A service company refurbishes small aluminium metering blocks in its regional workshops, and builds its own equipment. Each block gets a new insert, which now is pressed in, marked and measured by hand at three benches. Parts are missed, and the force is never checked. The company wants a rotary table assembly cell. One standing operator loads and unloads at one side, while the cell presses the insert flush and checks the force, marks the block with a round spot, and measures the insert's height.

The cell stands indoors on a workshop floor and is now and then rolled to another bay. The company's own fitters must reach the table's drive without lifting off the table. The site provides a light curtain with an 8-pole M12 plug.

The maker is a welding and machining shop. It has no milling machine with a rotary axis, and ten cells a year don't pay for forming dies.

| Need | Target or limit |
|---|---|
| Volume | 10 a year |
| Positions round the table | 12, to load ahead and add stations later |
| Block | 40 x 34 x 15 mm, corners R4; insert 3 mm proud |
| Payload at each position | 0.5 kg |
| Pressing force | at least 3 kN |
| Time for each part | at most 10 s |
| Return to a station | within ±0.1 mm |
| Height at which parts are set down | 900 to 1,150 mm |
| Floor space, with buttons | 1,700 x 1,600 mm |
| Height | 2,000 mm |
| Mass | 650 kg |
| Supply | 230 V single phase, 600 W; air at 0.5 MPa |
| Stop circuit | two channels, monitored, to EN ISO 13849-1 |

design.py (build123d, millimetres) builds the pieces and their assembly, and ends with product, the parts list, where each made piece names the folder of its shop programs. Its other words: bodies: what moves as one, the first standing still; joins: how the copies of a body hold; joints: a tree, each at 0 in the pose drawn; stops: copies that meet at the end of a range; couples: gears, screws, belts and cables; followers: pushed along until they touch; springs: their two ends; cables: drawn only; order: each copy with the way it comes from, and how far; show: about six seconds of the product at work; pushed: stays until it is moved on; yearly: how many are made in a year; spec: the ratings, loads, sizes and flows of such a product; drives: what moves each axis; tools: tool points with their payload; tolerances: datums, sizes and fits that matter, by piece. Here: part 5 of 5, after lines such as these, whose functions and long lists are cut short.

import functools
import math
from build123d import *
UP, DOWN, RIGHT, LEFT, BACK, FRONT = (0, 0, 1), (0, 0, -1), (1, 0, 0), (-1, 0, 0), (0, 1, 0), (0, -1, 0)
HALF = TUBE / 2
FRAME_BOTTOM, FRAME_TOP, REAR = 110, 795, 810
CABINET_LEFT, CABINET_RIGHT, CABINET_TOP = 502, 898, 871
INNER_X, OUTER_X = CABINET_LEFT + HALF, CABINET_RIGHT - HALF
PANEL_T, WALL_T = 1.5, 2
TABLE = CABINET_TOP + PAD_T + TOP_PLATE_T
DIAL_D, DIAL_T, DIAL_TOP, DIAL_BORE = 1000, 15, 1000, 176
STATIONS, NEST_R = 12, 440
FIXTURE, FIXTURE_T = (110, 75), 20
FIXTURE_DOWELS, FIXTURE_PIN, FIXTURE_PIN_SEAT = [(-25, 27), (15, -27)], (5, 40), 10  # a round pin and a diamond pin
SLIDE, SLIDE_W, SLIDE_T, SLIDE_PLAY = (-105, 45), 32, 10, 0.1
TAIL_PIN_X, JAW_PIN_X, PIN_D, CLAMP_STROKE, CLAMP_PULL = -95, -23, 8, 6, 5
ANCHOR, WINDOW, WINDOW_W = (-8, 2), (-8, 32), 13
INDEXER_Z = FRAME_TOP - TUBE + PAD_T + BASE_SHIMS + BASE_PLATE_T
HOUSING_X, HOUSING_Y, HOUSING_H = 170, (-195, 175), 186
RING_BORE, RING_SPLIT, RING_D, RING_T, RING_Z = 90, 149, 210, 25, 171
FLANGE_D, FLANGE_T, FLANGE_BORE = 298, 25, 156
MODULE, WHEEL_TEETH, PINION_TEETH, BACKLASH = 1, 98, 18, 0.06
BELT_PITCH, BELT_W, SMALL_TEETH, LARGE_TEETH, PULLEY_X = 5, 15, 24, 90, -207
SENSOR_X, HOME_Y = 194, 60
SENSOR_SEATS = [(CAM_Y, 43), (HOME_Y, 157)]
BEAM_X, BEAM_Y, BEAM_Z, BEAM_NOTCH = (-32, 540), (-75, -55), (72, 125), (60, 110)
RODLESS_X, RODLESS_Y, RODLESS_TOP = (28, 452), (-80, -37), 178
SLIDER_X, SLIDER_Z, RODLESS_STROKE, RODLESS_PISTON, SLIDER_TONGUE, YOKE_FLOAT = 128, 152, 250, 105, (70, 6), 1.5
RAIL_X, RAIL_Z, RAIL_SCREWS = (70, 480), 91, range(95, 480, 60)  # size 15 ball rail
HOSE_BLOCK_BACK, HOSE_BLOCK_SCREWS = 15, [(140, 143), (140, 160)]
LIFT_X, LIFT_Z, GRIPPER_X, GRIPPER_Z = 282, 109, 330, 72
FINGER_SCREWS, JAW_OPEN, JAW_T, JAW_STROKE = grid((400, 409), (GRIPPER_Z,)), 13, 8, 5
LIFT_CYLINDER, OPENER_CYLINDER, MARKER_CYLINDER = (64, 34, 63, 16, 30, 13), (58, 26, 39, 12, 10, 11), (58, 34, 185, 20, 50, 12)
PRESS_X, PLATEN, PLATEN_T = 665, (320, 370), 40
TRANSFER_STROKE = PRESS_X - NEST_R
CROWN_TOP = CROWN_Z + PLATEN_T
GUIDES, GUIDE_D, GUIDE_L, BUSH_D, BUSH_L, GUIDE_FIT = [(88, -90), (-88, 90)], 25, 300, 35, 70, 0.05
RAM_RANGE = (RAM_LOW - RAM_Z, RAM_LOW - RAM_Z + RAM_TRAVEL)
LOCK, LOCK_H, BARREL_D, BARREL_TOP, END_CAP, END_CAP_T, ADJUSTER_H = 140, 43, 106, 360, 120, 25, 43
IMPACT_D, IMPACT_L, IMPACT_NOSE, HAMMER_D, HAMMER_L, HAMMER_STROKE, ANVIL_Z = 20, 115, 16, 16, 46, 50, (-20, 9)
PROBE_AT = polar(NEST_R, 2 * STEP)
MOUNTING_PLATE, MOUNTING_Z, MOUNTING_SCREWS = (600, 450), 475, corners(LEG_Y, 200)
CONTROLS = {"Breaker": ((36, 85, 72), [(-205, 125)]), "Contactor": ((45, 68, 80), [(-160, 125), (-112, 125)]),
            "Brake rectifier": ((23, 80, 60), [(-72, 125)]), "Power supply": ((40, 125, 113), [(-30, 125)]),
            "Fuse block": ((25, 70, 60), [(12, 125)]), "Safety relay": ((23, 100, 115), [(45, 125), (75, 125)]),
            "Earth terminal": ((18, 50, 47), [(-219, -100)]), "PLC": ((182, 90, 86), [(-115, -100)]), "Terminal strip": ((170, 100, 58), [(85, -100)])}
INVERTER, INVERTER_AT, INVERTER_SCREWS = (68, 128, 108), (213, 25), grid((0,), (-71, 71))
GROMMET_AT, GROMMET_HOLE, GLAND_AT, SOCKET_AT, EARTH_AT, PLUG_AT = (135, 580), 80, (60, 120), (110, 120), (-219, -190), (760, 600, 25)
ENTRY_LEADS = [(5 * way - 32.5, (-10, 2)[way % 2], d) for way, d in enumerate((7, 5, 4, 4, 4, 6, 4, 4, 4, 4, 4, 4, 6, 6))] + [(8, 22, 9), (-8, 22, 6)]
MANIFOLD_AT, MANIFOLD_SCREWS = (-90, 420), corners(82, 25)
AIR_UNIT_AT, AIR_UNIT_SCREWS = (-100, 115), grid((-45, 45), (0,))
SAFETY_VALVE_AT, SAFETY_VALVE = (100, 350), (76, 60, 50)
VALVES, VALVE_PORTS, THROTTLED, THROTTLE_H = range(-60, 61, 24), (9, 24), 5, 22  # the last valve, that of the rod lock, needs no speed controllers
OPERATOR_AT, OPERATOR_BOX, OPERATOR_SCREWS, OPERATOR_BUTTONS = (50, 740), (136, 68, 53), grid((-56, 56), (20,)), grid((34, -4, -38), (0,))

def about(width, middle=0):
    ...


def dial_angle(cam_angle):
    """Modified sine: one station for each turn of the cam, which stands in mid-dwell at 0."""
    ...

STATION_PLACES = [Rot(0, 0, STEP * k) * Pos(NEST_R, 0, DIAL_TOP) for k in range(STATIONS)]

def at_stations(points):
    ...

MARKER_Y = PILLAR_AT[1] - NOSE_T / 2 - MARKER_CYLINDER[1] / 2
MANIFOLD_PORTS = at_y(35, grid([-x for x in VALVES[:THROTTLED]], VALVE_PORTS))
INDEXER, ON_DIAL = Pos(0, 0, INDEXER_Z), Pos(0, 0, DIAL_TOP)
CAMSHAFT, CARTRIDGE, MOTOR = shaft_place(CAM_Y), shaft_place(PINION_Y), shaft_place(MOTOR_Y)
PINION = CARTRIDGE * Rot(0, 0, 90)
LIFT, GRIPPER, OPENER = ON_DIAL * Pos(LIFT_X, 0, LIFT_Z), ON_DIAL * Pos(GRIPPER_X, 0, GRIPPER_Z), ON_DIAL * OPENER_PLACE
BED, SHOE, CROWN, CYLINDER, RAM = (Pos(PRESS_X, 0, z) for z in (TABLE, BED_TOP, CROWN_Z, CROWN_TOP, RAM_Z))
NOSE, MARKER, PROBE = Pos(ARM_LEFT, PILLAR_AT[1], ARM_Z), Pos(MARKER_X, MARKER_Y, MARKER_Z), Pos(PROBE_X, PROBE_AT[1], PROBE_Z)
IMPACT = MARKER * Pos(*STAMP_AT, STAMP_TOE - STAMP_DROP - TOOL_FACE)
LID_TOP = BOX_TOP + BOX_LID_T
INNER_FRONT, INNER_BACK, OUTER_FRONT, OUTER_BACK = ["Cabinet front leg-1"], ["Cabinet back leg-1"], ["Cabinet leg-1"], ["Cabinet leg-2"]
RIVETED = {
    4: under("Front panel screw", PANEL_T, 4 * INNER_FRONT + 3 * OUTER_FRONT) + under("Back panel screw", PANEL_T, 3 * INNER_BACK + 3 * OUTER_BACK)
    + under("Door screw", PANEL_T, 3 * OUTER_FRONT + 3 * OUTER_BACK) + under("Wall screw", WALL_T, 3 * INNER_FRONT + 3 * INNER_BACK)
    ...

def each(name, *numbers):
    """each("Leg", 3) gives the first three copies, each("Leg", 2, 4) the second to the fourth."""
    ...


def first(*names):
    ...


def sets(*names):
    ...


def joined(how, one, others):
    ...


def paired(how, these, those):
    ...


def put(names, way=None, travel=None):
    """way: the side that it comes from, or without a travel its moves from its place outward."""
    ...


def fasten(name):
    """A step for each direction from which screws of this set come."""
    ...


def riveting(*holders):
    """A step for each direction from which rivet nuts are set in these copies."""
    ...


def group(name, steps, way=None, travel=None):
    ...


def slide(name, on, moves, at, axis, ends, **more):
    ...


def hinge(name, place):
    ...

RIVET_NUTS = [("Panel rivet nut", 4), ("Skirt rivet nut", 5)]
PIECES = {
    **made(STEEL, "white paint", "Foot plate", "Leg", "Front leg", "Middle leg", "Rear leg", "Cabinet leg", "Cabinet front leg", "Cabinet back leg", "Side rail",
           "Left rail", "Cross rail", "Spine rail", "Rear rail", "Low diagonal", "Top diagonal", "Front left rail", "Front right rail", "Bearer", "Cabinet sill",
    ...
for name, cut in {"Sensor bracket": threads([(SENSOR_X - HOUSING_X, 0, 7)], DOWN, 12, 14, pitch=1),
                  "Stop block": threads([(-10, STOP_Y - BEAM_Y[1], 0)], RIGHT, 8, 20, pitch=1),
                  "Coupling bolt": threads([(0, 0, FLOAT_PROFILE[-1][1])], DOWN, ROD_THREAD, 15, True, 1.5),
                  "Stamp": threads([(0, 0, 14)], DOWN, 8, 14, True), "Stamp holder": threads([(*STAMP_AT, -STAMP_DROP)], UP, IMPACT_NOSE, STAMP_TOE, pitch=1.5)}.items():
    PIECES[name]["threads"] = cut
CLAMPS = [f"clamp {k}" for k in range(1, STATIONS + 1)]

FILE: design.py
BODIES = {
    "frame": first("Leg"),
    "dial": first("Dial", "Dial dowel", "Output flange", "Roller turret", "Main bearing outer", "V-ring seal") + each("Fixture base", STATIONS) + each("Nest", STATIONS)
    + ["Diamond pin-2"] + each("Fixture dowel", STATIONS) + each("Fixture diamond pin", STATIONS)
    + sets("Outer ring screw", "Turret screw with thread lock", "Home target screw", "Dial screw", "Fixture screw"),
    "cam": first("Camshaft", "Support ring", "Barrel cam", "Cam wheel", "Lock nut", "Switch cam", "Set screw") + each("Cam key", 2) + each("Taper bearing cone", 2),
    "pinion": first("Pinion shaft", "Pinion spacer", "Pinion clip", "Pulley key", "Large pulley") + ["Set screw-2"] + each("Pinion bearing inner", 2),
    "motor": first("Motor rotor", "Small pulley") + ["Set screw-3"],
    **{clamp: [f"Clamp slide-{k}", f"Tail pin-{k}", f"Clamp pin-{k}"] for k, clamp in enumerate(CLAMPS, 1)},
    "opener": first("Opener rod", "Opener hook") + sets("Hook screw"),
    "carriage": first("Carriage", "Rodless slider", "Floating yoke", "Striker", "Hose block", "Lift cylinder") + each("Rail block", 2)
    + sets("Striker screw", "Carriage screw", "Slider screw", "Hose block screw", "Lift screw"),
    "head": first("Lift rod", "Gripper arm", "Gripper body") + each("Arm dowel", 2) + each("Arm diamond pin", 2) + sets("Arm screw", "Gripper screw"),
    "rear jaw": first("Gripper jaw", "Finger") + each("Finger screw", 2),
    "front jaw": ["Gripper jaw-2", "Front finger-1"] + each("Finger screw", 3, 4),
    "ram": first("Ram plate", "Punch holder", "Punch", "Coupling bolt", "Load cell", "Press rod") + each("Guide bush", 2) + each("Punch dowel", 3) + ["Diamond pin-6"]
    + sets("Holder screw", "Punch screw"),
    "stamp": first("Marker rod", "Stamp holder", "Impact marker", "Marker anvil", "Stamp") + sets("Stamp holder screw"),
    "hammer": first("Marker hammer"),
    "gauge": first("Probe rod", "Probe holder", "Contact gauge") + sets("Probe holder screw"),
}
BODIES["dial"] += each("Clamp spring", STATIONS)

# The frame is MIG welded, the skirt TIG welded.
WELDS = {
    "Leg-1": first("Foot plate", "Side rail", "Left rail", "Front left rail") + each("Cross rail", 2) + ["Low diagonal-2"],
    "Leg-2": first("Side rail", "Left rail", "Top diagonal", "Low diagonal") + each("Cross rail", 3, 4) + ["Foot plate-2"],
    "Front leg-1": first("Front left rail", "Front right rail") + each("Low diagonal", 2, 3) + ["Foot plate-8"],
    "Middle leg-1": each("Spine rail", 2),
    "Rear leg-1": each("Spine rail", 2) + each("Rear rail", 2, 3) + ["Foot plate-5"],
    "Rear leg-2": each("Spine rail", 3, 4) + each("Rear rail", 2, 3) + ["Foot plate-4"],
    "Cabinet front leg-1": first("Cabinet sill", "Cabinet header", "Front right rail") + each("Cross rail", 2) + ["Side rail-2", "Low diagonal-3", "Foot plate-7"],
    "Cabinet back leg-1": each("Cross rail", 3, 4) + each("Spine rail", 3, 4) + ["Side rail-2", "Cabinet sill-2", "Cabinet header-2"],
    "Cabinet leg-1": first("Cabinet sill", "Cabinet header") + ["Side rail-3", "Foot plate-3"],
    "Cabinet leg-2": ["Cabinet sill-2", "Cabinet header-2", "Side rail-3", "Foot plate-6"],
    "Cabinet header-1": each("Side rail", 4, 5) + each("Pad", 9, 14)[::2],
    "Cabinet header-2": each("Side rail", 4, 5) + each("Pad", 9, 14)[1::2],
    "Cabinet floor-1": each("Side rail", 2, 3) + each("Cabinet sill", 2),
    "Bulkhead-1": ["Side rail-4"],
    "Switch panel-1": ["Side rail-5"],
    "Side rail-2": ["Foot plate-7"],
    "Cross rail-1": each("Low diagonal", 2, 3) + ["Foot plate-1"],
    "Cross rail-2": first("Front left rail", "Front right rail") + each("Bearer", 2),
    "Cross rail-3": ["Low diagonal-1", "Foot plate-2"],
    "Cross rail-4": first("Top diagonal") + each("Bearer", 2),
    "Spine rail-1": first("Low diagonal", "Rear rail"),
    "Spine rail-2": first("Top diagonal") + each("Deck stub", 2),
    "Spine rail-3": first("Rear rail"),
    "Spine rail-4": each("Deck stub", 3, 4),
    "Rear rail-2": each("Foot plate", 4, 5),
    "Cabinet sill-1": ["Foot plate-3", "Foot plate-7"],
    "Cabinet sill-2": ["Foot plate-6"],
    "Low diagonal-3": ["Foot plate-8"],
    "Front left rail-1": first("Front right rail"),
    "Bearer-1": each("Pad", 2),
    "Bearer-2": each("Pad", 3, 4),
    "Skirt lid-1": first("Skirt front", "Skirt tab"),
    "Skirt side lid-1": first("Skirt side"),
    "Skirt back lid-1": first("Skirt back"),
    "Marker arm-1": each("Arm end", 2),
}
UPPER_UNITS = first("Breaker", "Power supply", "Fuse block", "Brake rectifier") + each("Contactor", 2) + each("Safety relay", 2)
LOWER_UNITS = first("Earth terminal", "PLC", "Terminal strip")
JOINS = [
    *[join for one, others in WELDS.items() for join in joined("weld", one, others)],
    *paired("weld", each("Deck stub", 4), each("Pad", 5, 8)),
    *[[holder, f"{name}-{k}", "crimp"] for name, size in RIVET_NUTS for k, (holder, _) in enumerate(RIVETED[size], 1)],
    *joined("press", "Indexer housing-1", first("Housing dowel", "Diamond pin")),
    *joined("press", "Camshaft-1", each("Taper bearing cone", 2)),
    *joined("press", "Pinion shaft-1", each("Pinion bearing inner", 2)),
    *paired("press", first("Pinion cartridge", "Bearing cover"), first("Pinion seal", "Camshaft seal")),
    *joined("press", "Output flange-1", ["Dial dowel-1", "Diamond pin-2"]),
    ["Output flange-1", "V-ring seal-1", "press"],  # it holds by its own stretch
    *joined("press", "Dial-1", each("Fixture dowel", STATIONS) + each("Fixture diamond pin", STATIONS)),
    *paired("press", each("Clamp slide", STATIONS) * 2, each("Tail pin", STATIONS) + each("Clamp pin", STATIONS)),
    *joined("press", "Gripper arm-1", each("Arm dowel", 2) + each("Arm diamond pin", 2)),
    *joined("press", "Top plate-1", ["Bed dowel-1", "Diamond pin-3"]),
    *joined("press", "Press bed-1", ["Shoe dowel-1", "Diamond pin-4"]),
    *joined("press", "Die shoe-1", each("Guide post", 2) + ["Die dowel-1", "Diamond pin-5"]),
    *joined("press", "Die block-1", each("Die dowel", 2, 3)),
    *joined("press", "Punch holder-1", each("Punch dowel", 2, 3)),
    *joined("press", "Ram plate-1", ["Punch dowel-1", "Diamond pin-6"]),
    *joined("glue", "Ram plate-1", each("Guide bush", 2)),  # retaining compound
    *joined("clamp", "DIN rail-1", UPPER_UNITS),
    *joined("clamp", "DIN rail-2", LOWER_UNITS),
    *paired("clamp", each("Glazing strip", 6), [pane for side in each("Box side pane", 2) for pane in (side, side, "Box back pane-1")]),
    ["Pilot valve-1", "Press barrel-1", "clamp"],
    ["Top plate-1", "Top grommet-1", "press"],
    ["Valve wall-1", "Grommet-1", "press"],
]

JAWS = ("grip rear", "grip front")
SHUT, OPEN = dict.fromkeys(JAWS, 4), dict.fromkeys(JAWS, 0)

# Castors, knobs, buttons, the gauge's tip and the absorbers' plungers move inside their bought units and have no joints here
JOINTS = [
    hinge("dial", INDEXER * Pos(0, 0, RING_Z + RING_T / 2)),
    hinge("cam", CAMSHAFT), hinge("pinion", PINION * Pos(0, 0, -HOUSING_X)), hinge("motor", MOTOR * Pos(0, 0, -HOUSING_X)),
    slide("transfer", "frame", "carriage", (SLIDER_X, BEAM_Y[1], DIAL_TOP + RAIL_Z), RIGHT, (0, TRANSFER_STROKE), after={"press": RAM_RANGE[1], "lift": LIFT_CYLINDER[4]}),
    slide("lift", "carriage", "head", LIFT.position, UP, (0, LIFT_CYLINDER[4])),
    slide(JAWS[0], "head", "rear jaw", GRIPPER.position, FRONT, (0, JAW_STROKE)),
    slide(JAWS[1], "head", "front jaw", GRIPPER.position, BACK, (0, JAW_STROKE)),
    slide("press", "frame", "ram", RAM.position, UP, RAM_RANGE),
    slide("opener", "frame", "opener", OPENER.position, LEFT, (0, OPENER_CYLINDER[4])),
    slide("marker", "frame", "stamp", MARKER.position, DOWN, (0, MARKER_CYLINDER[4])),
    slide("hammer", "stamp", "hammer", IMPACT.position, DOWN, (0, HAMMER_STROKE)),
    slide("probe", "frame", "gauge", PROBE.position, DOWN, (0, LIFT_CYLINDER[4])),
    *[slide(clamp, "dial", clamp, place.position, -place.x_axis.direction, (0, CLAMP_STROKE)) for clamp, place in zip(CLAMPS, STATION_PLACES)],
]

AIR = 0.5  # MPa
MOTOR_TORQUE, MOTOR_RPM = 2.5, 1400  # at 50 Hz; the inverter runs it at 33 Hz for an index of 1 s
RATIO = LARGE_TEETH / SMALL_TEETH * WHEEL_TEETH / PINION_TEETH


def air_drive(joint, by, bore, speed, rod=0, **more):
    force = math.floor(AIR * math.pi * (bore ** 2 - rod ** 2) / 4)
    return {"joint": joint, "by": first(*by), "rated": force, "peak": force, "speed": speed, **more}


DRIVES = [
    {"joint": "cam", "by": first("Motor stator", "Motor rotor"), "rated": round(0.9 * MOTOR_TORQUE * RATIO), "peak": round(1.8 * MOTOR_TORQUE * RATIO),
     "speed": round(6 * MOTOR_RPM / RATIO), "brake": True},
    air_drive("transfer", ("Rodless cylinder", "Rodless slider"), 25, 400),
    air_drive("lift", ("Lift cylinder", "Lift rod"), 16, 150, rod=6),
    *[{"joint": joint, "by": ["Gripper body-1", jaw], "rated": 48, "peak": 48, "speed": 50} for joint, jaw in zip(JAWS, each("Gripper jaw", 2))],
    air_drive("press", ("Press barrel", "Press rod"), 100, 100, brake=True),
    air_drive("opener", ("Opener cylinder", "Opener rod"), 12, 100, rod=6),
    air_drive("marker", ("Marker cylinder", "Marker rod"), MARKER_CYLINDER[3], 300),
    air_drive("hammer", ("Impact marker", "Marker hammer"), HAMMER_D, 7500),
    air_drive("probe", ("Probe cylinder", "Probe rod"), 16, 150),
]

FRAME_ORDER = [
    put(each("Foot plate", 8)),
    put(each("Leg", 2) + each("Rear leg", 2) + each("Cabinet leg", 2) + first("Front leg", "Cabinet front leg"), UP, 30),
    put(each("Cabinet sill", 2), UP, 750), put("Cabinet back leg-1", LEFT, 60),
    put(["Cross rail-1", "Cross rail-3", "Rear rail-2"], UP, 750), put(each("Side rail", 3) + ["Spine rail-1", "Spine rail-3"], UP, 750),
    put(each("Low diagonal", 3) + first("Rear rail"), UP, 750), put("Middle leg-1", UP, 700),
    put("Cabinet floor-1", UP, 750),
    put(["Cross rail-2", "Cross rail-4", "Rear rail-3"], UP, 100), put(["Left rail-1", "Spine rail-2", "Spine rail-4"], UP, 100),
    put(first("Top diagonal", "Front left rail"), UP, 100), put("Front right rail-1", UP, 100), put(each("Bearer", 2), FRONT, 950),
    put(each("Cabinet header", 2) + each("Deck stub", 4), UP, 60), put(each("Side rail", 4, 5), UP, 150), put(each("Pad", 14) + first("Bulkhead"), UP, 220),
    put("Switch panel-1", RIGHT, 20),
    *riveting(*INNER_FRONT, *INNER_BACK, *each("Cabinet leg", 2), *each("Rear leg", 2), *first("Front left rail", "Front right rail", "Top diagonal", "Left rail")),
    put(each("Castor fork", 4) + each("Castor wheel", 4), DOWN, 30), *fasten("Castor screw"),
    put(each("Foot nut", 8), DOWN, 110), put(each("Levelling foot", 8), DOWN, 240),
]
CONTROL_ORDER = [
    *group("controls", [
        put("Mounting plate-1"), *riveting("Mounting plate-1"), put(each("DIN rail", 2) + first("Inverter", "Earth lug"), RIGHT, 20),
        *fasten("DIN rail screw"), *fasten("Inverter screw"), *fasten("Earth screw"),
        put(UPPER_UNITS + LOWER_UNITS, FRONT, 460)], [[10, 0, 0], [0, -950, 0]]),
    *fasten("Mounting screw"), put("Earth washer-1", DOWN, 20), *fasten("Earth stud"), put("Earth nut-1", UP, 20), put("Earth lug-2", UP, 20), put("Earth nut-2", UP, 20),
    *group("valve wall", [put("Valve wall-1"), *riveting("Valve wall-1")], [[-10, 0, 0], [0, -950, 0]]), *fasten("Wall screw"),
    put(first("Grommet", "Valve manifold", "Air unit", "Safety valve"), LEFT, 20), *fasten("Valve screw"), put(each("Speed controller", len(MANIFOLD_PORTS)), UP, 20),
]
INDEXER_ORDER = [
    put(each("Shim pack", 4), UP, 220), put("Base plate-1", UP, 220), *fasten("Base plate screw"),
    *group("indexer", [
        put("Indexer housing-1"), put("Taper bearing cup-1", LEFT, 20),
        *group("drive plate", [put("Drive plate-1"), put("Cam bore O-ring-1", RIGHT, 10)], LEFT, 20), *fasten("Drive plate screw"),
        *group("camshaft", [
            put("Camshaft-1"), put(each("Cam key", 2), UP, 20), put("Barrel cam-1", LEFT, 240), put("Cam wheel-1", LEFT, 120), put("Lock nut-1", LEFT, 40),
            put("Support ring-1", LEFT, 20), put("Taper bearing cone-1", LEFT, 20), put("Taper bearing cone-2", RIGHT, 60)], RIGHT, 350),
        *group("bearing cover", [
            put("Bearing cover-1"), put(first("Cover O-ring", "Bearing shim"), LEFT, 20), put("Taper bearing cup-2", LEFT, 20), put("Camshaft seal-1", RIGHT, 20)], RIGHT, 60),
        *fasten("Cover screw"), put("Switch cam-1", RIGHT, 30), put("Set screw-1", UP, 20), put(first("Filler plug", "Sight glass"), RIGHT, 20)], UP, 200),
    put(first("Housing dowel", "Diamond pin"), UP, 220), *fasten("Housing screw"), put("Drain plug-1", DOWN, 30),
    *[step for k in (1, 2) for step in group(f"sensor {k}", [put(f"Sensor bracket-{k}"), put(f"Proximity sensor-{k}", UP, 30), put(f"Sensor nut-{k}", UP, 50)], RIGHT, 50)],
    *fasten("Bracket screw"),
    *group("cartridge", [
        put("Pinion cartridge-1"),
        *group("pinion", [put("Pinion shaft-1"), put(first("Pinion bearing inner", "Pinion bearing outer"), LEFT, 100), put("Pinion spacer-1", LEFT, 100),
                          put(["Pinion bearing inner-2", "Pinion bearing outer-2"], LEFT, 100), put("Pinion clip-1", BACK, 30)], LEFT, 100),
        put("Cartridge circlip-1", LEFT, 50), put("Pinion seal-1", LEFT, 50), put("Pinion bore O-ring-1", RIGHT, 60)], LEFT, 80),
    *fasten("Cartridge screw"), put("Pulley key-1", FRONT, 20),
    put(first("Motor stator", "Motor rotor"), RIGHT, 40), *fasten("Motor screw"),
    put(first("Large pulley", "Small pulley"), LEFT, 50), put("Set screw-2", BACK, 20), put("Set screw-3", UP, 20), put("Belt-1", LEFT, 50),
    put(each("Guard spacer", 4), LEFT, 20), put("Belt guard-1", LEFT, 60), *fasten("Belt guard screw"),
    *group("output", [
        put("Output flange-1"), put(first("Main bearing outer", "Main bearing inner"), DOWN, 20), *fasten("Outer ring screw"),
        put("Diamond pin-2", DOWN, 30), put("Roller turret-1", DOWN, 30), *fasten("Turret screw with thread lock"), put("Dial dowel-1", UP, 30)], UP, 60),
    put("Fixed centre-1", UP, 50), *fasten("Centre screw"), put("Housing lid-1", UP, 60), *fasten("Housing lid screw"), put("V-ring seal-1", UP, 40),
]
DIAL_ORDER = [
    *group("top plate", [put("Top plate-1"), put(["Bed dowel-1", "Diamond pin-3"], UP, 20), put(each("Lead gland", 2), DOWN, 20)], UP, 130), *fasten("Top plate screw"),
    *group("back hood", [put("Skirt back lid-1"), put("Skirt back-1", DOWN, 20)], UP, 240), *fasten("Back skirt screw"),
    *group("dial", [put("Dial-1"), *fasten("Home target screw"), put(each("Fixture dowel", STATIONS) + each("Fixture diamond pin", STATIONS), UP, 20)], UP, 40), *fasten("Dial screw"),
    put(each("Fixture base", STATIONS), UP, 40),
    # each slide lies on a flat anvil while its two pins are pressed in, flush with its underside
    *[step for k, clamp in enumerate(CLAMPS, 1) for step in group(clamp, [put(f"Clamp slide-{k}"), put([f"Tail pin-{k}", f"Clamp pin-{k}"], UP, 30)], UP, 30)],
    put(each("Clamp spring", STATIONS), UP, 30), put(each("Nest", STATIONS), UP, 30), *fasten("Fixture screw"),
]
BED_ORDER = [
    *group("press bed", [
        put("Press bed-1"), put(each("Press column", 4) + each("Pane post", 2) + ["Shoe dowel-1", "Diamond pin-4", "End post-1"], UP, 20),
        *fasten("Column screw"), *fasten("End post screw"), *fasten("Pane post screw")], UP, 160),
    *fasten("Bed screw"),
    *group("lower die", [
        put("Die shoe-1"), put(each("Guide post", 2) + each("Hard stop", 2) + ["Die dowel-1", "Diamond pin-5"], UP, 50), *fasten("Hard stop screw"),
        put(each("Stop nut", 2), UP, 20), *fasten("Stop screw"),
        put("Die block-1", UP, 280), *fasten("Die block screw"), put(each("Die dowel", 2, 3), UP, 260), put("Die-1", UP, 240), *fasten("Die screw")], UP, 330),
    *fasten("Shoe screw"),
]
TRANSFER_ORDER = [
    *group("centre post", [put("Post foot-1"), put(first("Centre post", "Centre grommet"), UP, 20), *fasten("Post screw")], UP, 60), *fasten("Post foot screw"),
    *group("transfer", [
        put("Beam-1"), put("Ball rail-1", BACK, 30), *fasten("Rail screw"), put(each("Rail block", 2), LEFT, 200),
        put(each("Stop block", 2), BACK, 40), *fasten("Stop block screw"),
        put("Shock absorber-1", LEFT, 40), put("Absorber nut-1", LEFT, 20), put("Shock absorber-2", RIGHT, 40), put("Absorber nut-2", RIGHT, 20),
        put(first("Rodless cylinder", "Rodless slider", "Floating yoke"), UP, 20), *fasten("Rodless screw"),
        put("Opener bracket-1", DOWN, 20), *fasten("Opener bracket screw"), put(first("Opener cylinder", "Opener rod"), DOWN, 40), *fasten("Opener screw"),
        put("Opener hook-1", DOWN, 40), *fasten("Hook screw"),
        *group("carriage", [
            put("Carriage-1"), put("Striker-1", FRONT, 20), *fasten("Striker screw"), put(first("Lift cylinder", "Lift rod"), BACK, 20), *fasten("Lift screw"),
            *group("gripper", [
                put(first("Gripper body") + each("Gripper jaw", 2)), put("Finger-1", BACK, 20), put("Front finger-1", FRONT, 20), *fasten("Finger screw"),
                *group("gripper arm", [put("Gripper arm-1"), put(first("Arm dowel", "Arm diamond pin"), UP, 40), put(["Arm dowel-2", "Arm diamond pin-2"], RIGHT, 20)], LEFT, 20),
                *fasten("Gripper screw")], DOWN, 40),
            *fasten("Arm screw")], BACK, 60),
        *fasten("Carriage screw"), *fasten("Slider screw"), put("Hose block-1", BACK, 50), *fasten("Hose block screw")], UP, 240),
    *fasten("Beam screw"), *fasten("Beam end screw"),
]
CROWN_ORDER = [
    put(each("Guide bush", 2), UP, 160),
    *group("press head", [
        put("Press crown-1"), put(first("Rod lock", "Press barrel", "Press rod", "Stroke adjuster", "Adjuster screw", "Adjuster cap"), UP, 130), *fasten("Cylinder screw"),
        put(each("Tie rod nut", 4), UP, 30),
        put("Pilot valve-1", FRONT, 160), put(first("Press regulator", "Regulator knob"), RIGHT, 90), *fasten("Regulator screw"),
        put("Guard switch-1", DOWN, 80), *fasten("Guard switch screw"), put("Load cell-1", DOWN, 30),
        put("Ram plate-1", DOWN, 20), put(["Punch dowel-1", "Diamond pin-6", "Coupling bolt-1"], DOWN, 70),
        put("Punch holder-1", DOWN, 40), *fasten("Holder screw"), put(each("Punch dowel", 2, 3), DOWN, 20), put("Punch-1", DOWN, 30), *fasten("Punch screw")], UP, 220),
    *fasten("Crown screw"),
    *group("front pane", [put("Front pane-1"), put("Guard magnet-1", BACK, 20), *fasten("Magnet screw")], [[0, -3, 0], [0, 0, 1], [34, 0, 0], [0, -200, 0]]),
    put(first("Entry pane", "Top grommet"), UP, 400), put("Side pane-1", RIGHT, 90), put("Back pane-1", BACK, 140), *fasten("Pane screw"),
]
REAR_ORDER = [
    *group("marker", [
        *group("marker head", [
            put("Marker arm-1"), put("Arm end-1", LEFT, 20), put("Arm end-2", RIGHT, 20), put("Marker throttle-1", UP, 20),
            put("Head mount-1", RIGHT, 20), *fasten("Marker arm screw"), put("Marker nose-1", LEFT, 20), *fasten("Nose screw"),
            put(first("Marker cylinder", "Marker rod"), FRONT, 40), *fasten("Marker screw"),
            *group("impact head", [put("Stamp holder-1"), put(first("Impact marker", "Marker anvil", "Marker hammer"), UP, 90)], DOWN, 200),
            *fasten("Stamp holder screw"), put("Stamp-1", DOWN, 20)]),
        put("Marker pillar-1", RIGHT, 20), *fasten("Mount screw"), put("Pillar foot-1", DOWN, 20), *fasten("Pillar screw"),
        put("Pillar cap-1", UP, 20), *fasten("Pillar cap screw"), put("Eye bolt-1", UP, 40), put("Marker box-1", FRONT, 20), *fasten("Marker box screw")], BACK, 700),
    *fasten("Pillar foot screw"),
    *group("rear box", [
        put("Deck-1"), put(each("Box post", 4) + first("Probe post"), UP, 20), *fasten("Box post screw"),
        put("Probe arm-1", UP, 120), *fasten("Probe arm screw"), put(first("Probe cylinder", "Probe rod"), FRONT, 20), *fasten("Probe screw"),
        put("Probe holder-1", DOWN, 20), *fasten("Probe holder screw"), put("Contact gauge-1", UP, 180)], BACK, 500),
    *fasten("Deck screw"),
    put(each("Glazing strip", 6), UP, 300), put(first("Box back pane") + each("Box side pane", 2) + each("Slot nut", 3, 4), UP, 300), put(each("Box rail", 2), UP, 20),
    put("Slot nut-1", LEFT, 90), put("Slot nut-2", RIGHT, 90), put(each("Gusset", 2), FRONT, 40), *fasten("Gusset screw"),
    *[step for k in (1, 2) for step in group(f"tie {k}", [put(f"Box tie-{k}"), put(each("Slot nut", 2 * k + 3, 2 * k + 4), FRONT, 200)], UP, 40)],
    put("Box lid-1", UP, 20), *fasten("Box corner screw"), *fasten("Box lid screw"),
    put(first("Probe valve", "Gauge amplifier", "Rear stop button", "Signal lamp", "Lid grommet"), UP, 20), *fasten("Lid unit screw"),
]
PANEL_ORDER = [
    *group("back panel", [put("Back panel-1"), put(first("Mains gland", "Curtain socket"), BACK, 20), put(first("Gland nut", "Socket nut"), FRONT, 20)], BACK, 50), *fasten("Back panel screw"),
    put(first("Stop button", "Isolator knob") + each("Push button", 2), RIGHT, 30), put(first("Isolator switch") + each("Contact block", 3), [[-20, 0, 0], [0, 0, -100], [150, 0, 0]]),
    put("Control door-1", RIGHT, 80), *fasten("Door screw"),
    put("Front panel-1", FRONT, 330), *fasten("Front panel screw"), put(first("Rear panel", "Mains plug"), BACK, 20), *fasten("Rear panel screw"),
    put("Operator station-1", LEFT, 20), *fasten("Station screw"), put(["Stop button-2"] + each("Push button", 3, 4), LEFT, 30),
    *group("front hood", [put("Skirt lid-1"), put("Skirt tab-1", DOWN, 20), put("Skirt front-1", DOWN, 20)], FRONT, 450),
    *group("side hood", [put("Skirt side lid-1"), put("Skirt side-1", DOWN, 20)], LEFT, 700), *fasten("Skirt screw"), *fasten("Skirt lid screw"),
]


def cable(diameter, finish, *route, bend=None, on="frame", then=()):
    """Straight runs on one body, joined by bends; then: the points on the next body."""
    points = [Vector(p) for p in route]
    ways = [(b - a).normalized() for a, b in zip(points, points[1:])]
    stations = [(points[0], ways[0])]
    for corner, before, after in zip(points[1:], ways, ways[1:]):
        reach = (bend or 3.5 * diameter) * math.tan(math.radians(before.get_angle(after) / 2))
        stations += [(corner - before * reach, before), (corner + after * reach, after)]
    through = [[on, [round(v, 1) for v in p], [round(v, 3) for v in way]] for p, way in [*stations, (points[-1], ways[-1])]]
    return {"d": diameter, "finish": finish, "through": through + [[body, list(p), list(way)] for body, p, way in then]}


def terminal(name, side, out=20, along=0, copy=0):
    """A terminal on the top (side 1) or underside (-1) of a unit on the rails."""
    (_, height, _), places = CONTROLS[name]
    return RAIL_FACE + out, places[copy][0] + along, MOUNTING_Z + places[copy][1] + side * height / 2


def jumper(diameter, finish, start, level, end):
    return cable(diameter, finish, start, (*start[:2], level), (*end[:2], level), end)


def from_strip(way):
    """From this way of the terminal strip up and out through the grommet."""
    y, z = GROMMET_AT[0] + ENTRY_LEADS[way][0], GROMMET_Z + ENTRY_LEADS[way][1]
    x = RAIL_FACE + (18, 29)[way % 2]
    return (x, y, STRIP_TOP), (x, y, z), (430, y, z)


def rising(start, x, y):
    """Goes on level to below a place."""
    return *start, (x, y, start[-1][2])


def from_valve(valve, port, level):
    x, y = CABINET_LEFT - WALL_T - VALVE_PORTS[port], MANIFOLD_AT[0] + VALVES[valve]
    return (x, y, MANIFOLD_Z + 35 + THROTTLE_H * (valve < THROTTLED)), (x, y, level)


def behind_cabinet(start, x, y):
    """Out past the cabinet's back leg, up its back, and in under the marker's arm."""
    left, _, level = start[-1]
    return *start, (left, y, level), (x, y, level), (x, y, TABLE + 40), (x, 200, TABLE + 160)


def from_top_plate(way, x, y):
    """From this way of the terminal strip to below a hole in the cabinet's top plate."""
    start, front = terminal("Terminal strip", 1, 25, 6 * way - 75), RAIL_FACE + 150
    return start, (*start[:2], STRIP_TOP + 40), (front, start[1], STRIP_TOP + 40), (front, start[1], 800), (x, y, 800)


def to_box_lid(start, x, end_x, end_y, height):
    """Under the deck, up the back of the box and over its lid."""
    level, back, top = start[-1][2], REAR + 10, LID_TOP + height
    return *start, (x, 350, level), (x, 640, level), (x, 640, 900), (end_x, back, 900), (end_x, back, top), (end_x, end_y, top)


RAIL_FACE, GROMMET_Z, MANIFOLD_Z, AIR_Z = INNER_X + HALF + WALL_T, FRAME_BOTTOM + GROMMET_AT[1], FRAME_BOTTOM + MANIFOLD_AT[1], FRAME_BOTTOM + AIR_UNIT_AT[1]
STRIP_TOP, INVERTER_TOP, INVERTER_BOTTOM = terminal("Terminal strip", 1)[2], *about(INVERTER[1], MOUNTING_Z + INVERTER_AT[1])[::-1]
DUMP_Y, (DUMP_BOTTOM, DUMP_TOP) = SAFETY_VALVE_AT[0], about(SAFETY_VALVE[1], FRAME_BOTTOM + SAFETY_VALVE_AT[1])
BLACK, GREY, WHITE, GREEN, YELLOW = "black rubber", "grey plastic", "white plastic", "green plastic", "yellow plastic"

# Supply rails
#   230 V, 10 A: the cord ends on the isolator's shrouded terminals, its earth core on the earth terminal. The breaker feeds the power supply and,
#   through two contactors in series, inverter and brake rectifier. The terminal strip carries 24 V only: 82 cores on 96 ways.
#   3 x 230 V, 2.5 A (3.8 A peak): the inverter. 205 V DC, 1 A: the brake rectifier. 24 V DC, 5 A: the power supply, through the fuse block; 2.3 A are drawn.
#   Air, 0.5 MPa: the air unit, then the two-channel dump valve, whose soft start fills manifold, marker and probe. Each cylinder's speed is set by its exhaust throttles.
# Loads and inputs
#   Motor, 1.8 A (3.6 A peak): inverter, screened 4 x 1.5 mm2. Its fan is on its own shaft. Brake, 0.1 A: rectifier's relay on a PLC output, 2 x 0.75 mm2.
#   The motor runs up within the dwell. From there on the inverter trips at 1 N m, twice what an index takes, so that a jam stops the dial.
#   Dwell and home sensors and the pressure switch: PLC inputs, 3 x 0.25 mm2 each. End switches of slide, opener, press, marker and probe: PLC inputs, 4 x 0.25 mm2 a cylinder.
#   End switches of lift and gripper: PLC inputs, 6 x 0.25 mm2 in the loop. Load cell and gauge amplifier: analogue inputs, screened 4 x 0.25 mm2.
#   The press's lower switch closes 0.3 before the insert is flush, and the PLC judges the force then; an empty die shows as no force.
#   Six manifold valves (8 x 0.34 mm2), two marker valves (3 x 0.34 mm2), probe valve and lamp (2 x 0.34 mm2 each), 0.1 A each: PLC outputs. Jog button: PLC input.
# Stop circuit
#   Safety relay 1: three stop buttons and the guard switch, two channels, 4 x 0.34 mm2 each (8 to the operator's station). It drops both contactors and relay 2.
#   It closes again only on a reset button, in series with the contactors' mirror contacts.
#   Safety relay 2: the light curtain of the place where the cell stands, on the curtain socket, 8 x 0.25 mm2. The dial has no fence, and nothing moves without the curtain.
#   It opens the inverter's safe torque off, both channels of the dump valve (8 x 0.25 mm2) and the supply of the PLC's outputs, so brake and rod lock close.
#   The contactors stay in while the operator loads, and check valves keep grip and lift. It closes again only on the start button, in series with the dump valve's switches.
CABLES = [
    # mains and earth
    cable(7, BLACK, PLUG_AT, (760, 380, 25), (760, 380, 230), (760, 70, 230), (760, 70, 750), (831, 70, 750)),
    cable(3, YELLOW, (760, 299, 230), (760, 250, 230), (584, EARTH_AT[0], 230), terminal("Earth terminal", -1, 30)),
    cable(3, YELLOW, terminal("Earth terminal", -1, 8), (RAIL_FACE + 3, EARTH_AT[0], MOUNTING_Z + EARTH_AT[1] + 17)),
    cable(3, YELLOW, terminal("Earth terminal", -1), (574, EARTH_AT[0], 215), (640, 200, 215), (640, 200, 167.7), (640, 167, 167.7)),
    jumper(3, YELLOW, terminal("Earth terminal", -1, 25, 5), 275, (579, 235, INVERTER_BOTTOM)),
    jumper(3, YELLOW, terminal("Earth terminal", 1), 490, terminal("Power supply", -1)),
    cable(6, BLACK, (831, 70, 780), (760, 70, 780), (760, -205, 780), (590, -205, 780), terminal("Breaker", 1, 36)),
    jumper(6, BLACK, terminal("Breaker", -1), 520, terminal("Contactor", -1)),
    jumper(6, BLACK, terminal("Contactor", 1), 670, terminal("Contactor", 1, copy=1)),
    jumper(6, BLACK, terminal("Breaker", -1, 45), 500, terminal("Power supply", -1, 45)),
    jumper(5, BLACK, terminal("Contactor", -1, copy=1), 520, terminal("Brake rectifier", -1)),
    cable(7, BLACK, terminal("Contactor", -1, 55, copy=1), (609, -112, 485), (609, 168, 485), (609, 168, 620), (609, 230, 620), (609, 230, INVERTER_TOP)),
    # 24 V and signals in the cabinet
    jumper(4, GREY, terminal("Power supply", 1), 685, terminal("Fuse block", 1)),
    jumper(4, GREY, terminal("Fuse block", -1), 525, terminal("Safety relay", -1)),
    jumper(4, GREY, terminal("Fuse block", -1, 35), 470, terminal("PLC", 1, 55)),
    cable(4, GREY, terminal("Fuse block", -1, 10), terminal("Terminal strip", 1, 10, -73)),
    jumper(4, GREY, terminal("Brake rectifier", -1, 38), 455, terminal("PLC", 1, 38)),
    jumper(10, GREY, terminal("PLC", -1), 262, terminal("Terminal strip", -1)),
    jumper(5, GREY, terminal("PLC", -1, 55), 295, (609, 213, INVERTER_BOTTOM)),
    cable(4, GREY, (846, -110, 765), (810, -110, 765), (810, -110, 445), (600, -110, 445), terminal("PLC", 1, 46, 5)),
    # stop circuit: coils and mirror contacts, relay to relay, field leads, PLC, safe torque off, curtain, stop and reset buttons, the operator's station
    *[jumper(4, GREY, terminal("Safety relay", 1, out), level, terminal("Contactor", 1, out, copy=copy)) for copy, out, level in ((0, 30, 700), (1, 50, 690))],
    jumper(4, GREY, terminal("Safety relay", 1), 675, terminal("Safety relay", 1, copy=1)),
    *[jumper(5, GREY, terminal("Safety relay", -1, 75, copy=copy), 465, terminal("Terminal strip", 1, 35, along)) for copy, along in ((0, -30), (1, 0))],
    jumper(4, GREY, terminal("Safety relay", -1, 65, copy=1), 510, terminal("PLC", 1, 60, 60)),
    cable(4, GREY, terminal("Safety relay", -1, 82, 6, 1), (636, 81, 400), (636, 195, 400), (636, 195, INVERTER_BOTTOM)),
    cable(6, GREY, (810, 294.5, 230), (810, 69, 230), (636, 69, 300), terminal("Safety relay", -1, 82, -6, 1)),
    cable(4, GREY, (846, 0, 765), (624, 0, 765), (624, 45, 720), terminal("Safety relay", 1, 70)),
    cable(4, GREY, (846, -60, 765), (634, -60, 765), (634, 45, 705), terminal("Safety relay", 1, 80)),
    cable(6, BLACK, *from_strip(12), (300, 100, 670), (-555, 100, 670), (-555, 100, OPERATOR_AT[1] - OPERATOR_BOX[1] / 2)),
    # motor and brake
    cable(9, BLACK, (640, 195, INVERTER_TOP), (640, 195, 712), (580, 143, 712), (430, 143, 712), (300, 200, 680), (-95, 342, 680), (-95, 342, 851)),
    cable(6, BLACK, terminal("Brake rectifier", 1, 40), (594, -72, 712), (594, 127, 712), (430, 127, 712), (300, 184, 680), (-70, 330, 680), (-70, 330, 851)),
    # dwell and home sensors, manifold, pressure switch and dump valve
    *[cable(4, BLACK, *rising(from_strip(way), 245, y), (245, y, 785), (SENSOR_X, y, 785), (SENSOR_X, y, INDEXER_Z + z - 12)) for way, (y, z) in zip((2, 6), SENSOR_SEATS)],
    cable(7, BLACK, *from_strip(0), (430, 102.5, 420), (458, -30, 420), (458, -30, MANIFOLD_Z - 55)),
    cable(5, BLACK, *from_strip(1), (420, 107.5, 380), (488, -75, 320), (488, -75, AIR_Z + 18)),
    cable(6, BLACK, *from_strip(13), (430, 167.5, 590), (460, DUMP_Y, 530), (460, DUMP_Y, DUMP_TOP)),
    # air supply
    cable(10, GREEN, (480, -230, 5), (480, -230, AIR_Z), (480, -138, AIR_Z)),
    cable(10, BLACK, (488, -62, AIR_Z), (488, DUMP_Y - 25, AIR_Z), (488, DUMP_Y - 25, DUMP_BOTTOM)),
    cable(10, BLACK, (488, DUMP_Y - SAFETY_VALVE[0] / 2, DUMP_BOTTOM + 15), (488, 24, DUMP_BOTTOM + 15), (488, 24, MANIFOLD_Z), (488, -15, MANIFOLD_Z)),
    # up the hollow centre to the slide and the opener
    cable(6, GREY, *rising(from_valve(0, 0, 665), -14, -8), (-14, -8, 1160), (-14, -68, 1160), (RODLESS_X[0], -68, 1160)),
    cable(6, GREY, *rising(from_valve(0, 1, 655), -6, -12), (-6, -12, 1142), (-6, -58, 1142), (RODLESS_X[0], -58, 1142)),
    cable(4, BLACK, *rising(from_strip(3), -15, 2), (-15, 2, 1174), (-15, -45, 1174), (RODLESS_X[0], -45, 1174)),
    cable(4, BLACK, *rising(from_valve(1, 0, 645), 4, -17), (4, -17, 1043), (225, -17, 1043), (225, -46, 1043), (241, -46, 1043)),
    cable(4, BLACK, *rising(from_valve(1, 1, 638), 12, -12), (12, -12, 1030), (225, -12, 1030), (225, -62, 1043), (241, -62, 1043)),
    cable(4, BLACK, *rising(from_strip(4), -4, 17), (-4, 17, 1036), (262, 17, 1036), (262, -25, 1036)),
    # the loops to the carriage: four air lines in a sleeve, and the switch cable
    *[cable(4, BLACK, *from_valve(valve, port, level), (440, y, level)) for valve, y in ((2, -92), (3, -88)) for port, level in ((0, 627), (1, 623))],
    cable(12, GREY, (440, -90, 625), (8, 0, 625), (8, 0, 1005), then=[("carriage", (70, 150, 1203), RIGHT), ("carriage", (154, HOSE_BLOCK_BACK, 1156), FRONT)]),
    cable(6, GREY, *rising(from_strip(5), 8, 11), (8, 11, 1005), then=[("carriage", (74, 140, 1188), RIGHT), ("carriage", (158, HOSE_BLOCK_BACK, 1142), FRONT)]),
    # from the hose block to lift and gripper
    *[cable(4, BLACK, (166, y, 1162), (200, y, 1162), (240, y + 26, 1179), (x, y + 26, 1179), (x, 4.5, 1179), on="carriage") for x, y in ((LIFT_X - 8, 0), (LIFT_X + 8, 6))],
    cable(3, BLACK, (166, -8, 1150), (250, -8, 1150), on="carriage"),
    *[cable(4, BLACK, (166, 8, z), (200, 8, z), (235, 30, z), (250, 30, z), on="carriage", then=[("head", (x, 12, 1086), DOWN)]) for x, z in ((345, 1140), (355, 1146), (365, 1152))],
    # press: feed through the regulator, return through the check valve, lock release, the two hoses beside the barrel, and the lead of the end switches
    cable(8, BLACK, *behind_cabinet(from_valve(4, 0, 618), 760, 345), (760, 200, 1315), (787, 110, 1315), (787, 50, 1315)),
    cable(8, BLACK, *behind_cabinet(from_valve(4, 1, 618), 665, 355), (665, 200, 1330), (650, 110, 1478), (603, 80, 1478), (603, -58.5, 1478)),
    cable(8, GREY, (605, -64, 1468), (605, -64, CROWN_TOP + LOCK_H)),
    cable(6, BLACK, *behind_cabinet(from_valve(5, 0, 598), 635, 335), (635, 200, 1312), (635, 70, 1312)),
    cable(8, BLACK, (767, 25, 1342), (719, -55.5, 1350)),
    cable(8, WHITE, (585, -35, 1664), (580, -60, 1554), (622, -96, 1554), (622, -96, 1590), (622, -81, 1604), bend=24),
    cable(8, WHITE, (745, -35, 1664), (742, -35, 1590), (762, -35, 1504), (715, -62, 1420), (715, -62, 1380), bend=90),
    cable(5, GREY, *from_top_plate(0, 596, 220), (596, 220, 960), (510, 205, 1060), (510, 198, 1220), (475, 185, 1265), (512, 140, 1322), (556, 100, 1385), (590, 70, 1512),
          (575, 30, 1690), (575, 0, 1752), (633, 0, 1752), bend=30),
    cable(4, BLACK, *from_top_plate(1, 615, 160), (615, 160, 945), then=[("ram", (740, 155, 1050), UP), ("ram", (PRESS_X, 125, 1157), FRONT), ("ram", (PRESS_X, 32, 1157), FRONT)]),
    cable(4, BLACK, *from_top_plate(2, 615, -160), (615, -160, 960), (565, -140, 960), (565, -140, 1245), (565, -168, 1245)),
    # marker
    cable(6, BLACK, *behind_cabinet([(492, DUMP_Y + 20, DUMP_TOP), (492, DUMP_Y + 20, 540)], 790, 330), (790, 200, 1250), (850, 200, 1350), (850, 200, 1449)),
    cable(4, BLACK, *from_top_plate(3, 604, 224), (604, 224, 940), (820, 204, 940), (880, 204, 940), (880, 204, 1449)),
    cable(4, BLACK, (831, 200, 1465), (740, 200, 1465), (640, 250, 1465), (558, 250, 1465)),
    cable(4, BLACK, (538, 250, 1465), (490, 250, 1465), (445, MARKER_Y, 1465), (445, MARKER_Y, 1412)),
    cable(4, BLACK, (831, 205, 1455), (480, 205, 1455), (429, MARKER_Y, 1455), (429, MARKER_Y, 1412)),
    cable(6, BLACK, (831, 190, 1455), (740, 190, 1455), (640, 190, 1385), (570, 190, 1385), bend=60,
          then=[("stamp", (440, 175, 1410), LEFT), ("stamp", (IMPACT * Pos(0, 0, IMPACT_L + 10)).position, DOWN)]),
    cable(4, BLACK, *from_top_plate(4, 603, 215), (603, 215, 1240), (466, 215, 1240)),
    cable(6, BLACK, *to_box_lid([(470, DUMP_Y + 25, DUMP_TOP), (470, DUMP_Y + 25, 640)], 470, 170, 685, 15)),
    cable(4, BLACK, *to_box_lid(from_strip(7), 420, 190, 685, 30)),
    cable(4, BLACK, *to_box_lid(from_strip(8), 430, 240, 685, 14)),
    cable(4, BLACK, *to_box_lid(from_strip(9), 440, 293, 675, 14)),
    cable(4, BLACK, *to_box_lid(from_strip(10), 450, 358, 687, 14)),
    cable(4, BLACK, *rising(from_strip(11), 460, 470), (460, 470, 1000), (215, 500, 1160), (203, 450, 1160), (203, 398, 1160)),
    *[cable(4, finish, (x, PROBE_AT[1], 1215), (x, PROBE_AT[1], 1245), (rise, 600, 1235), (rise, 600, 1305), (end, 635, 1305))
      for finish, x, rise, end in ((BLACK, 167, 201, 190), (WHITE, 183, 208, 199))],
    cable(4, BLACK, (222, 635, 1305), (218, 600, 1305), (218, 600, 1235), (218, 570, 1235),
          then=[("gauge", (220, PROBE_AT[1] + 30, 1245), FRONT), ("gauge", (220, PROBE_AT[1], 1215), DOWN)]),
]

product = {
    "name": "Rotary table assembly cell",
    "yearly": 10,
    "pieces": PIECES,
    "bodies": BODIES,
    "joins": JOINS,
    "joints": JOINTS,
    "drives": DRIVES,
    "tools": [{"on": "Finger-1", "at": [NEST_R, JAW_OPEN + JAW_T, DIAL_TOP + 46], "payload_kg": 0.5}, {"on": "Nest-1", "at": [NEST_R, 0, DIAL_TOP + 35], "payload_kg": 0.5}],
    # the other cylinders end on their own pistons, or on the workpiece
    "stops": [{"joint": "transfer", "at": 0, "between": first("Striker", "Shock absorber")},
              {"joint": "transfer", "at": TRANSFER_STROKE, "between": ["Striker-1", "Shock absorber-2"]},
              {"joint": "press", "at": RAM_RANGE[0], "between": first("Ram plate", "Stop screw")},
              {"joint": "press", "at": RAM_RANGE[1], "between": first("Press rod", "Adjuster screw")},
              {"joint": "hammer", "at": HAMMER_STROKE, "between": first("Marker hammer", "Marker anvil")}],
    "couples": [{"follows": "pinion", "drive": "cam", "ratio": -WHEEL_TEETH / PINION_TEETH, "between": first("Pinion shaft", "Cam wheel")},
                {"follows": "motor", "drive": "pinion", "between": first("Small pulley", "Large pulley"), "belt": "Belt-1"}],
    "followers": [{"joint": "dial", "between": first("Roller turret", "Barrel cam"), "pushed": True},
                  {"joint": "clamp 1", "between": first("Tail pin", "Opener hook"), "toward": -1}],  # the hook pulls whichever clamp stands before it
    "springs": [{"copy": f"Clamp spring-{k}", "from": ["dial", list((place * Pos(ANCHOR[1], 0, FIXTURE_T - SLIDE_T / 2)).position)],
                 "to": [f"clamp {k}", list((place * Pos(WINDOW[1], 0, FIXTURE_T - SLIDE_T / 2)).position)]} for k, place in enumerate(STATION_PLACES, 1)],
    "cables": CABLES,
    "order": FRAME_ORDER + CONTROL_ORDER + INDEXER_ORDER + DIAL_ORDER + BED_ORDER + TRANSFER_ORDER + CROWN_ORDER + REAR_ORDER + PANEL_ORDER,
    "show": [{"move": move, "seconds": seconds} for move, seconds in [
        ({"press": RAM_RANGE[1], **SHUT, "opener": 10}, 0.6), ({"lift": 30, "marker": 50, "probe": 30}, 0.3), ({"hammer": HAMMER_STROKE}, 0.1), ({"transfer": TRANSFER_STROKE, "hammer": 0}, 0.6),
        ({"lift": 0, "marker": 0, "probe": 0}, 0.3), (OPEN, 0.1), ({"transfer": 0}, 0.6), ({"press": RAM_RANGE[0]}, 0.7), ({"press": RAM_RANGE[1]}, 0.7),
        ({"transfer": TRANSFER_STROKE}, 0.6), (SHUT, 0.1), ({"lift": 30}, 0.2), ({"transfer": 0}, 0.6), ({"lift": 0}, 0.2), ({**OPEN, "opener": 0}, 0.1),
        ({"lift": 30}, 0.2)]]
    + [{"move": {"cam": angle, "dial": round(dial_angle(angle), 3)}, "seconds": 0.055, "steady": True} for angle in range(15, 361, 15)],
    "tolerances": {**{name: {"features": [{"at": [x, y, 20], "size": "H7", "position": 0.03} for x, y in GUIDES]} for name in ("Die shoe", "Ram plate")},
                   "Dial": {"datums": [[0, FLANGE_D / 2 - 20, 0], [DIAL_BORE / 2, 0, 2]],
                            "features": [{"at": [NEST_R, 0, DIAL_T], "place": 0.05}, *({"at": [x, y, 10], "position": 0.1} for x, y in at_stations(FIXTURE_DOWELS))]}},
    "spec": {"grams": 560000, "volts": 230, "watts": 600},
}
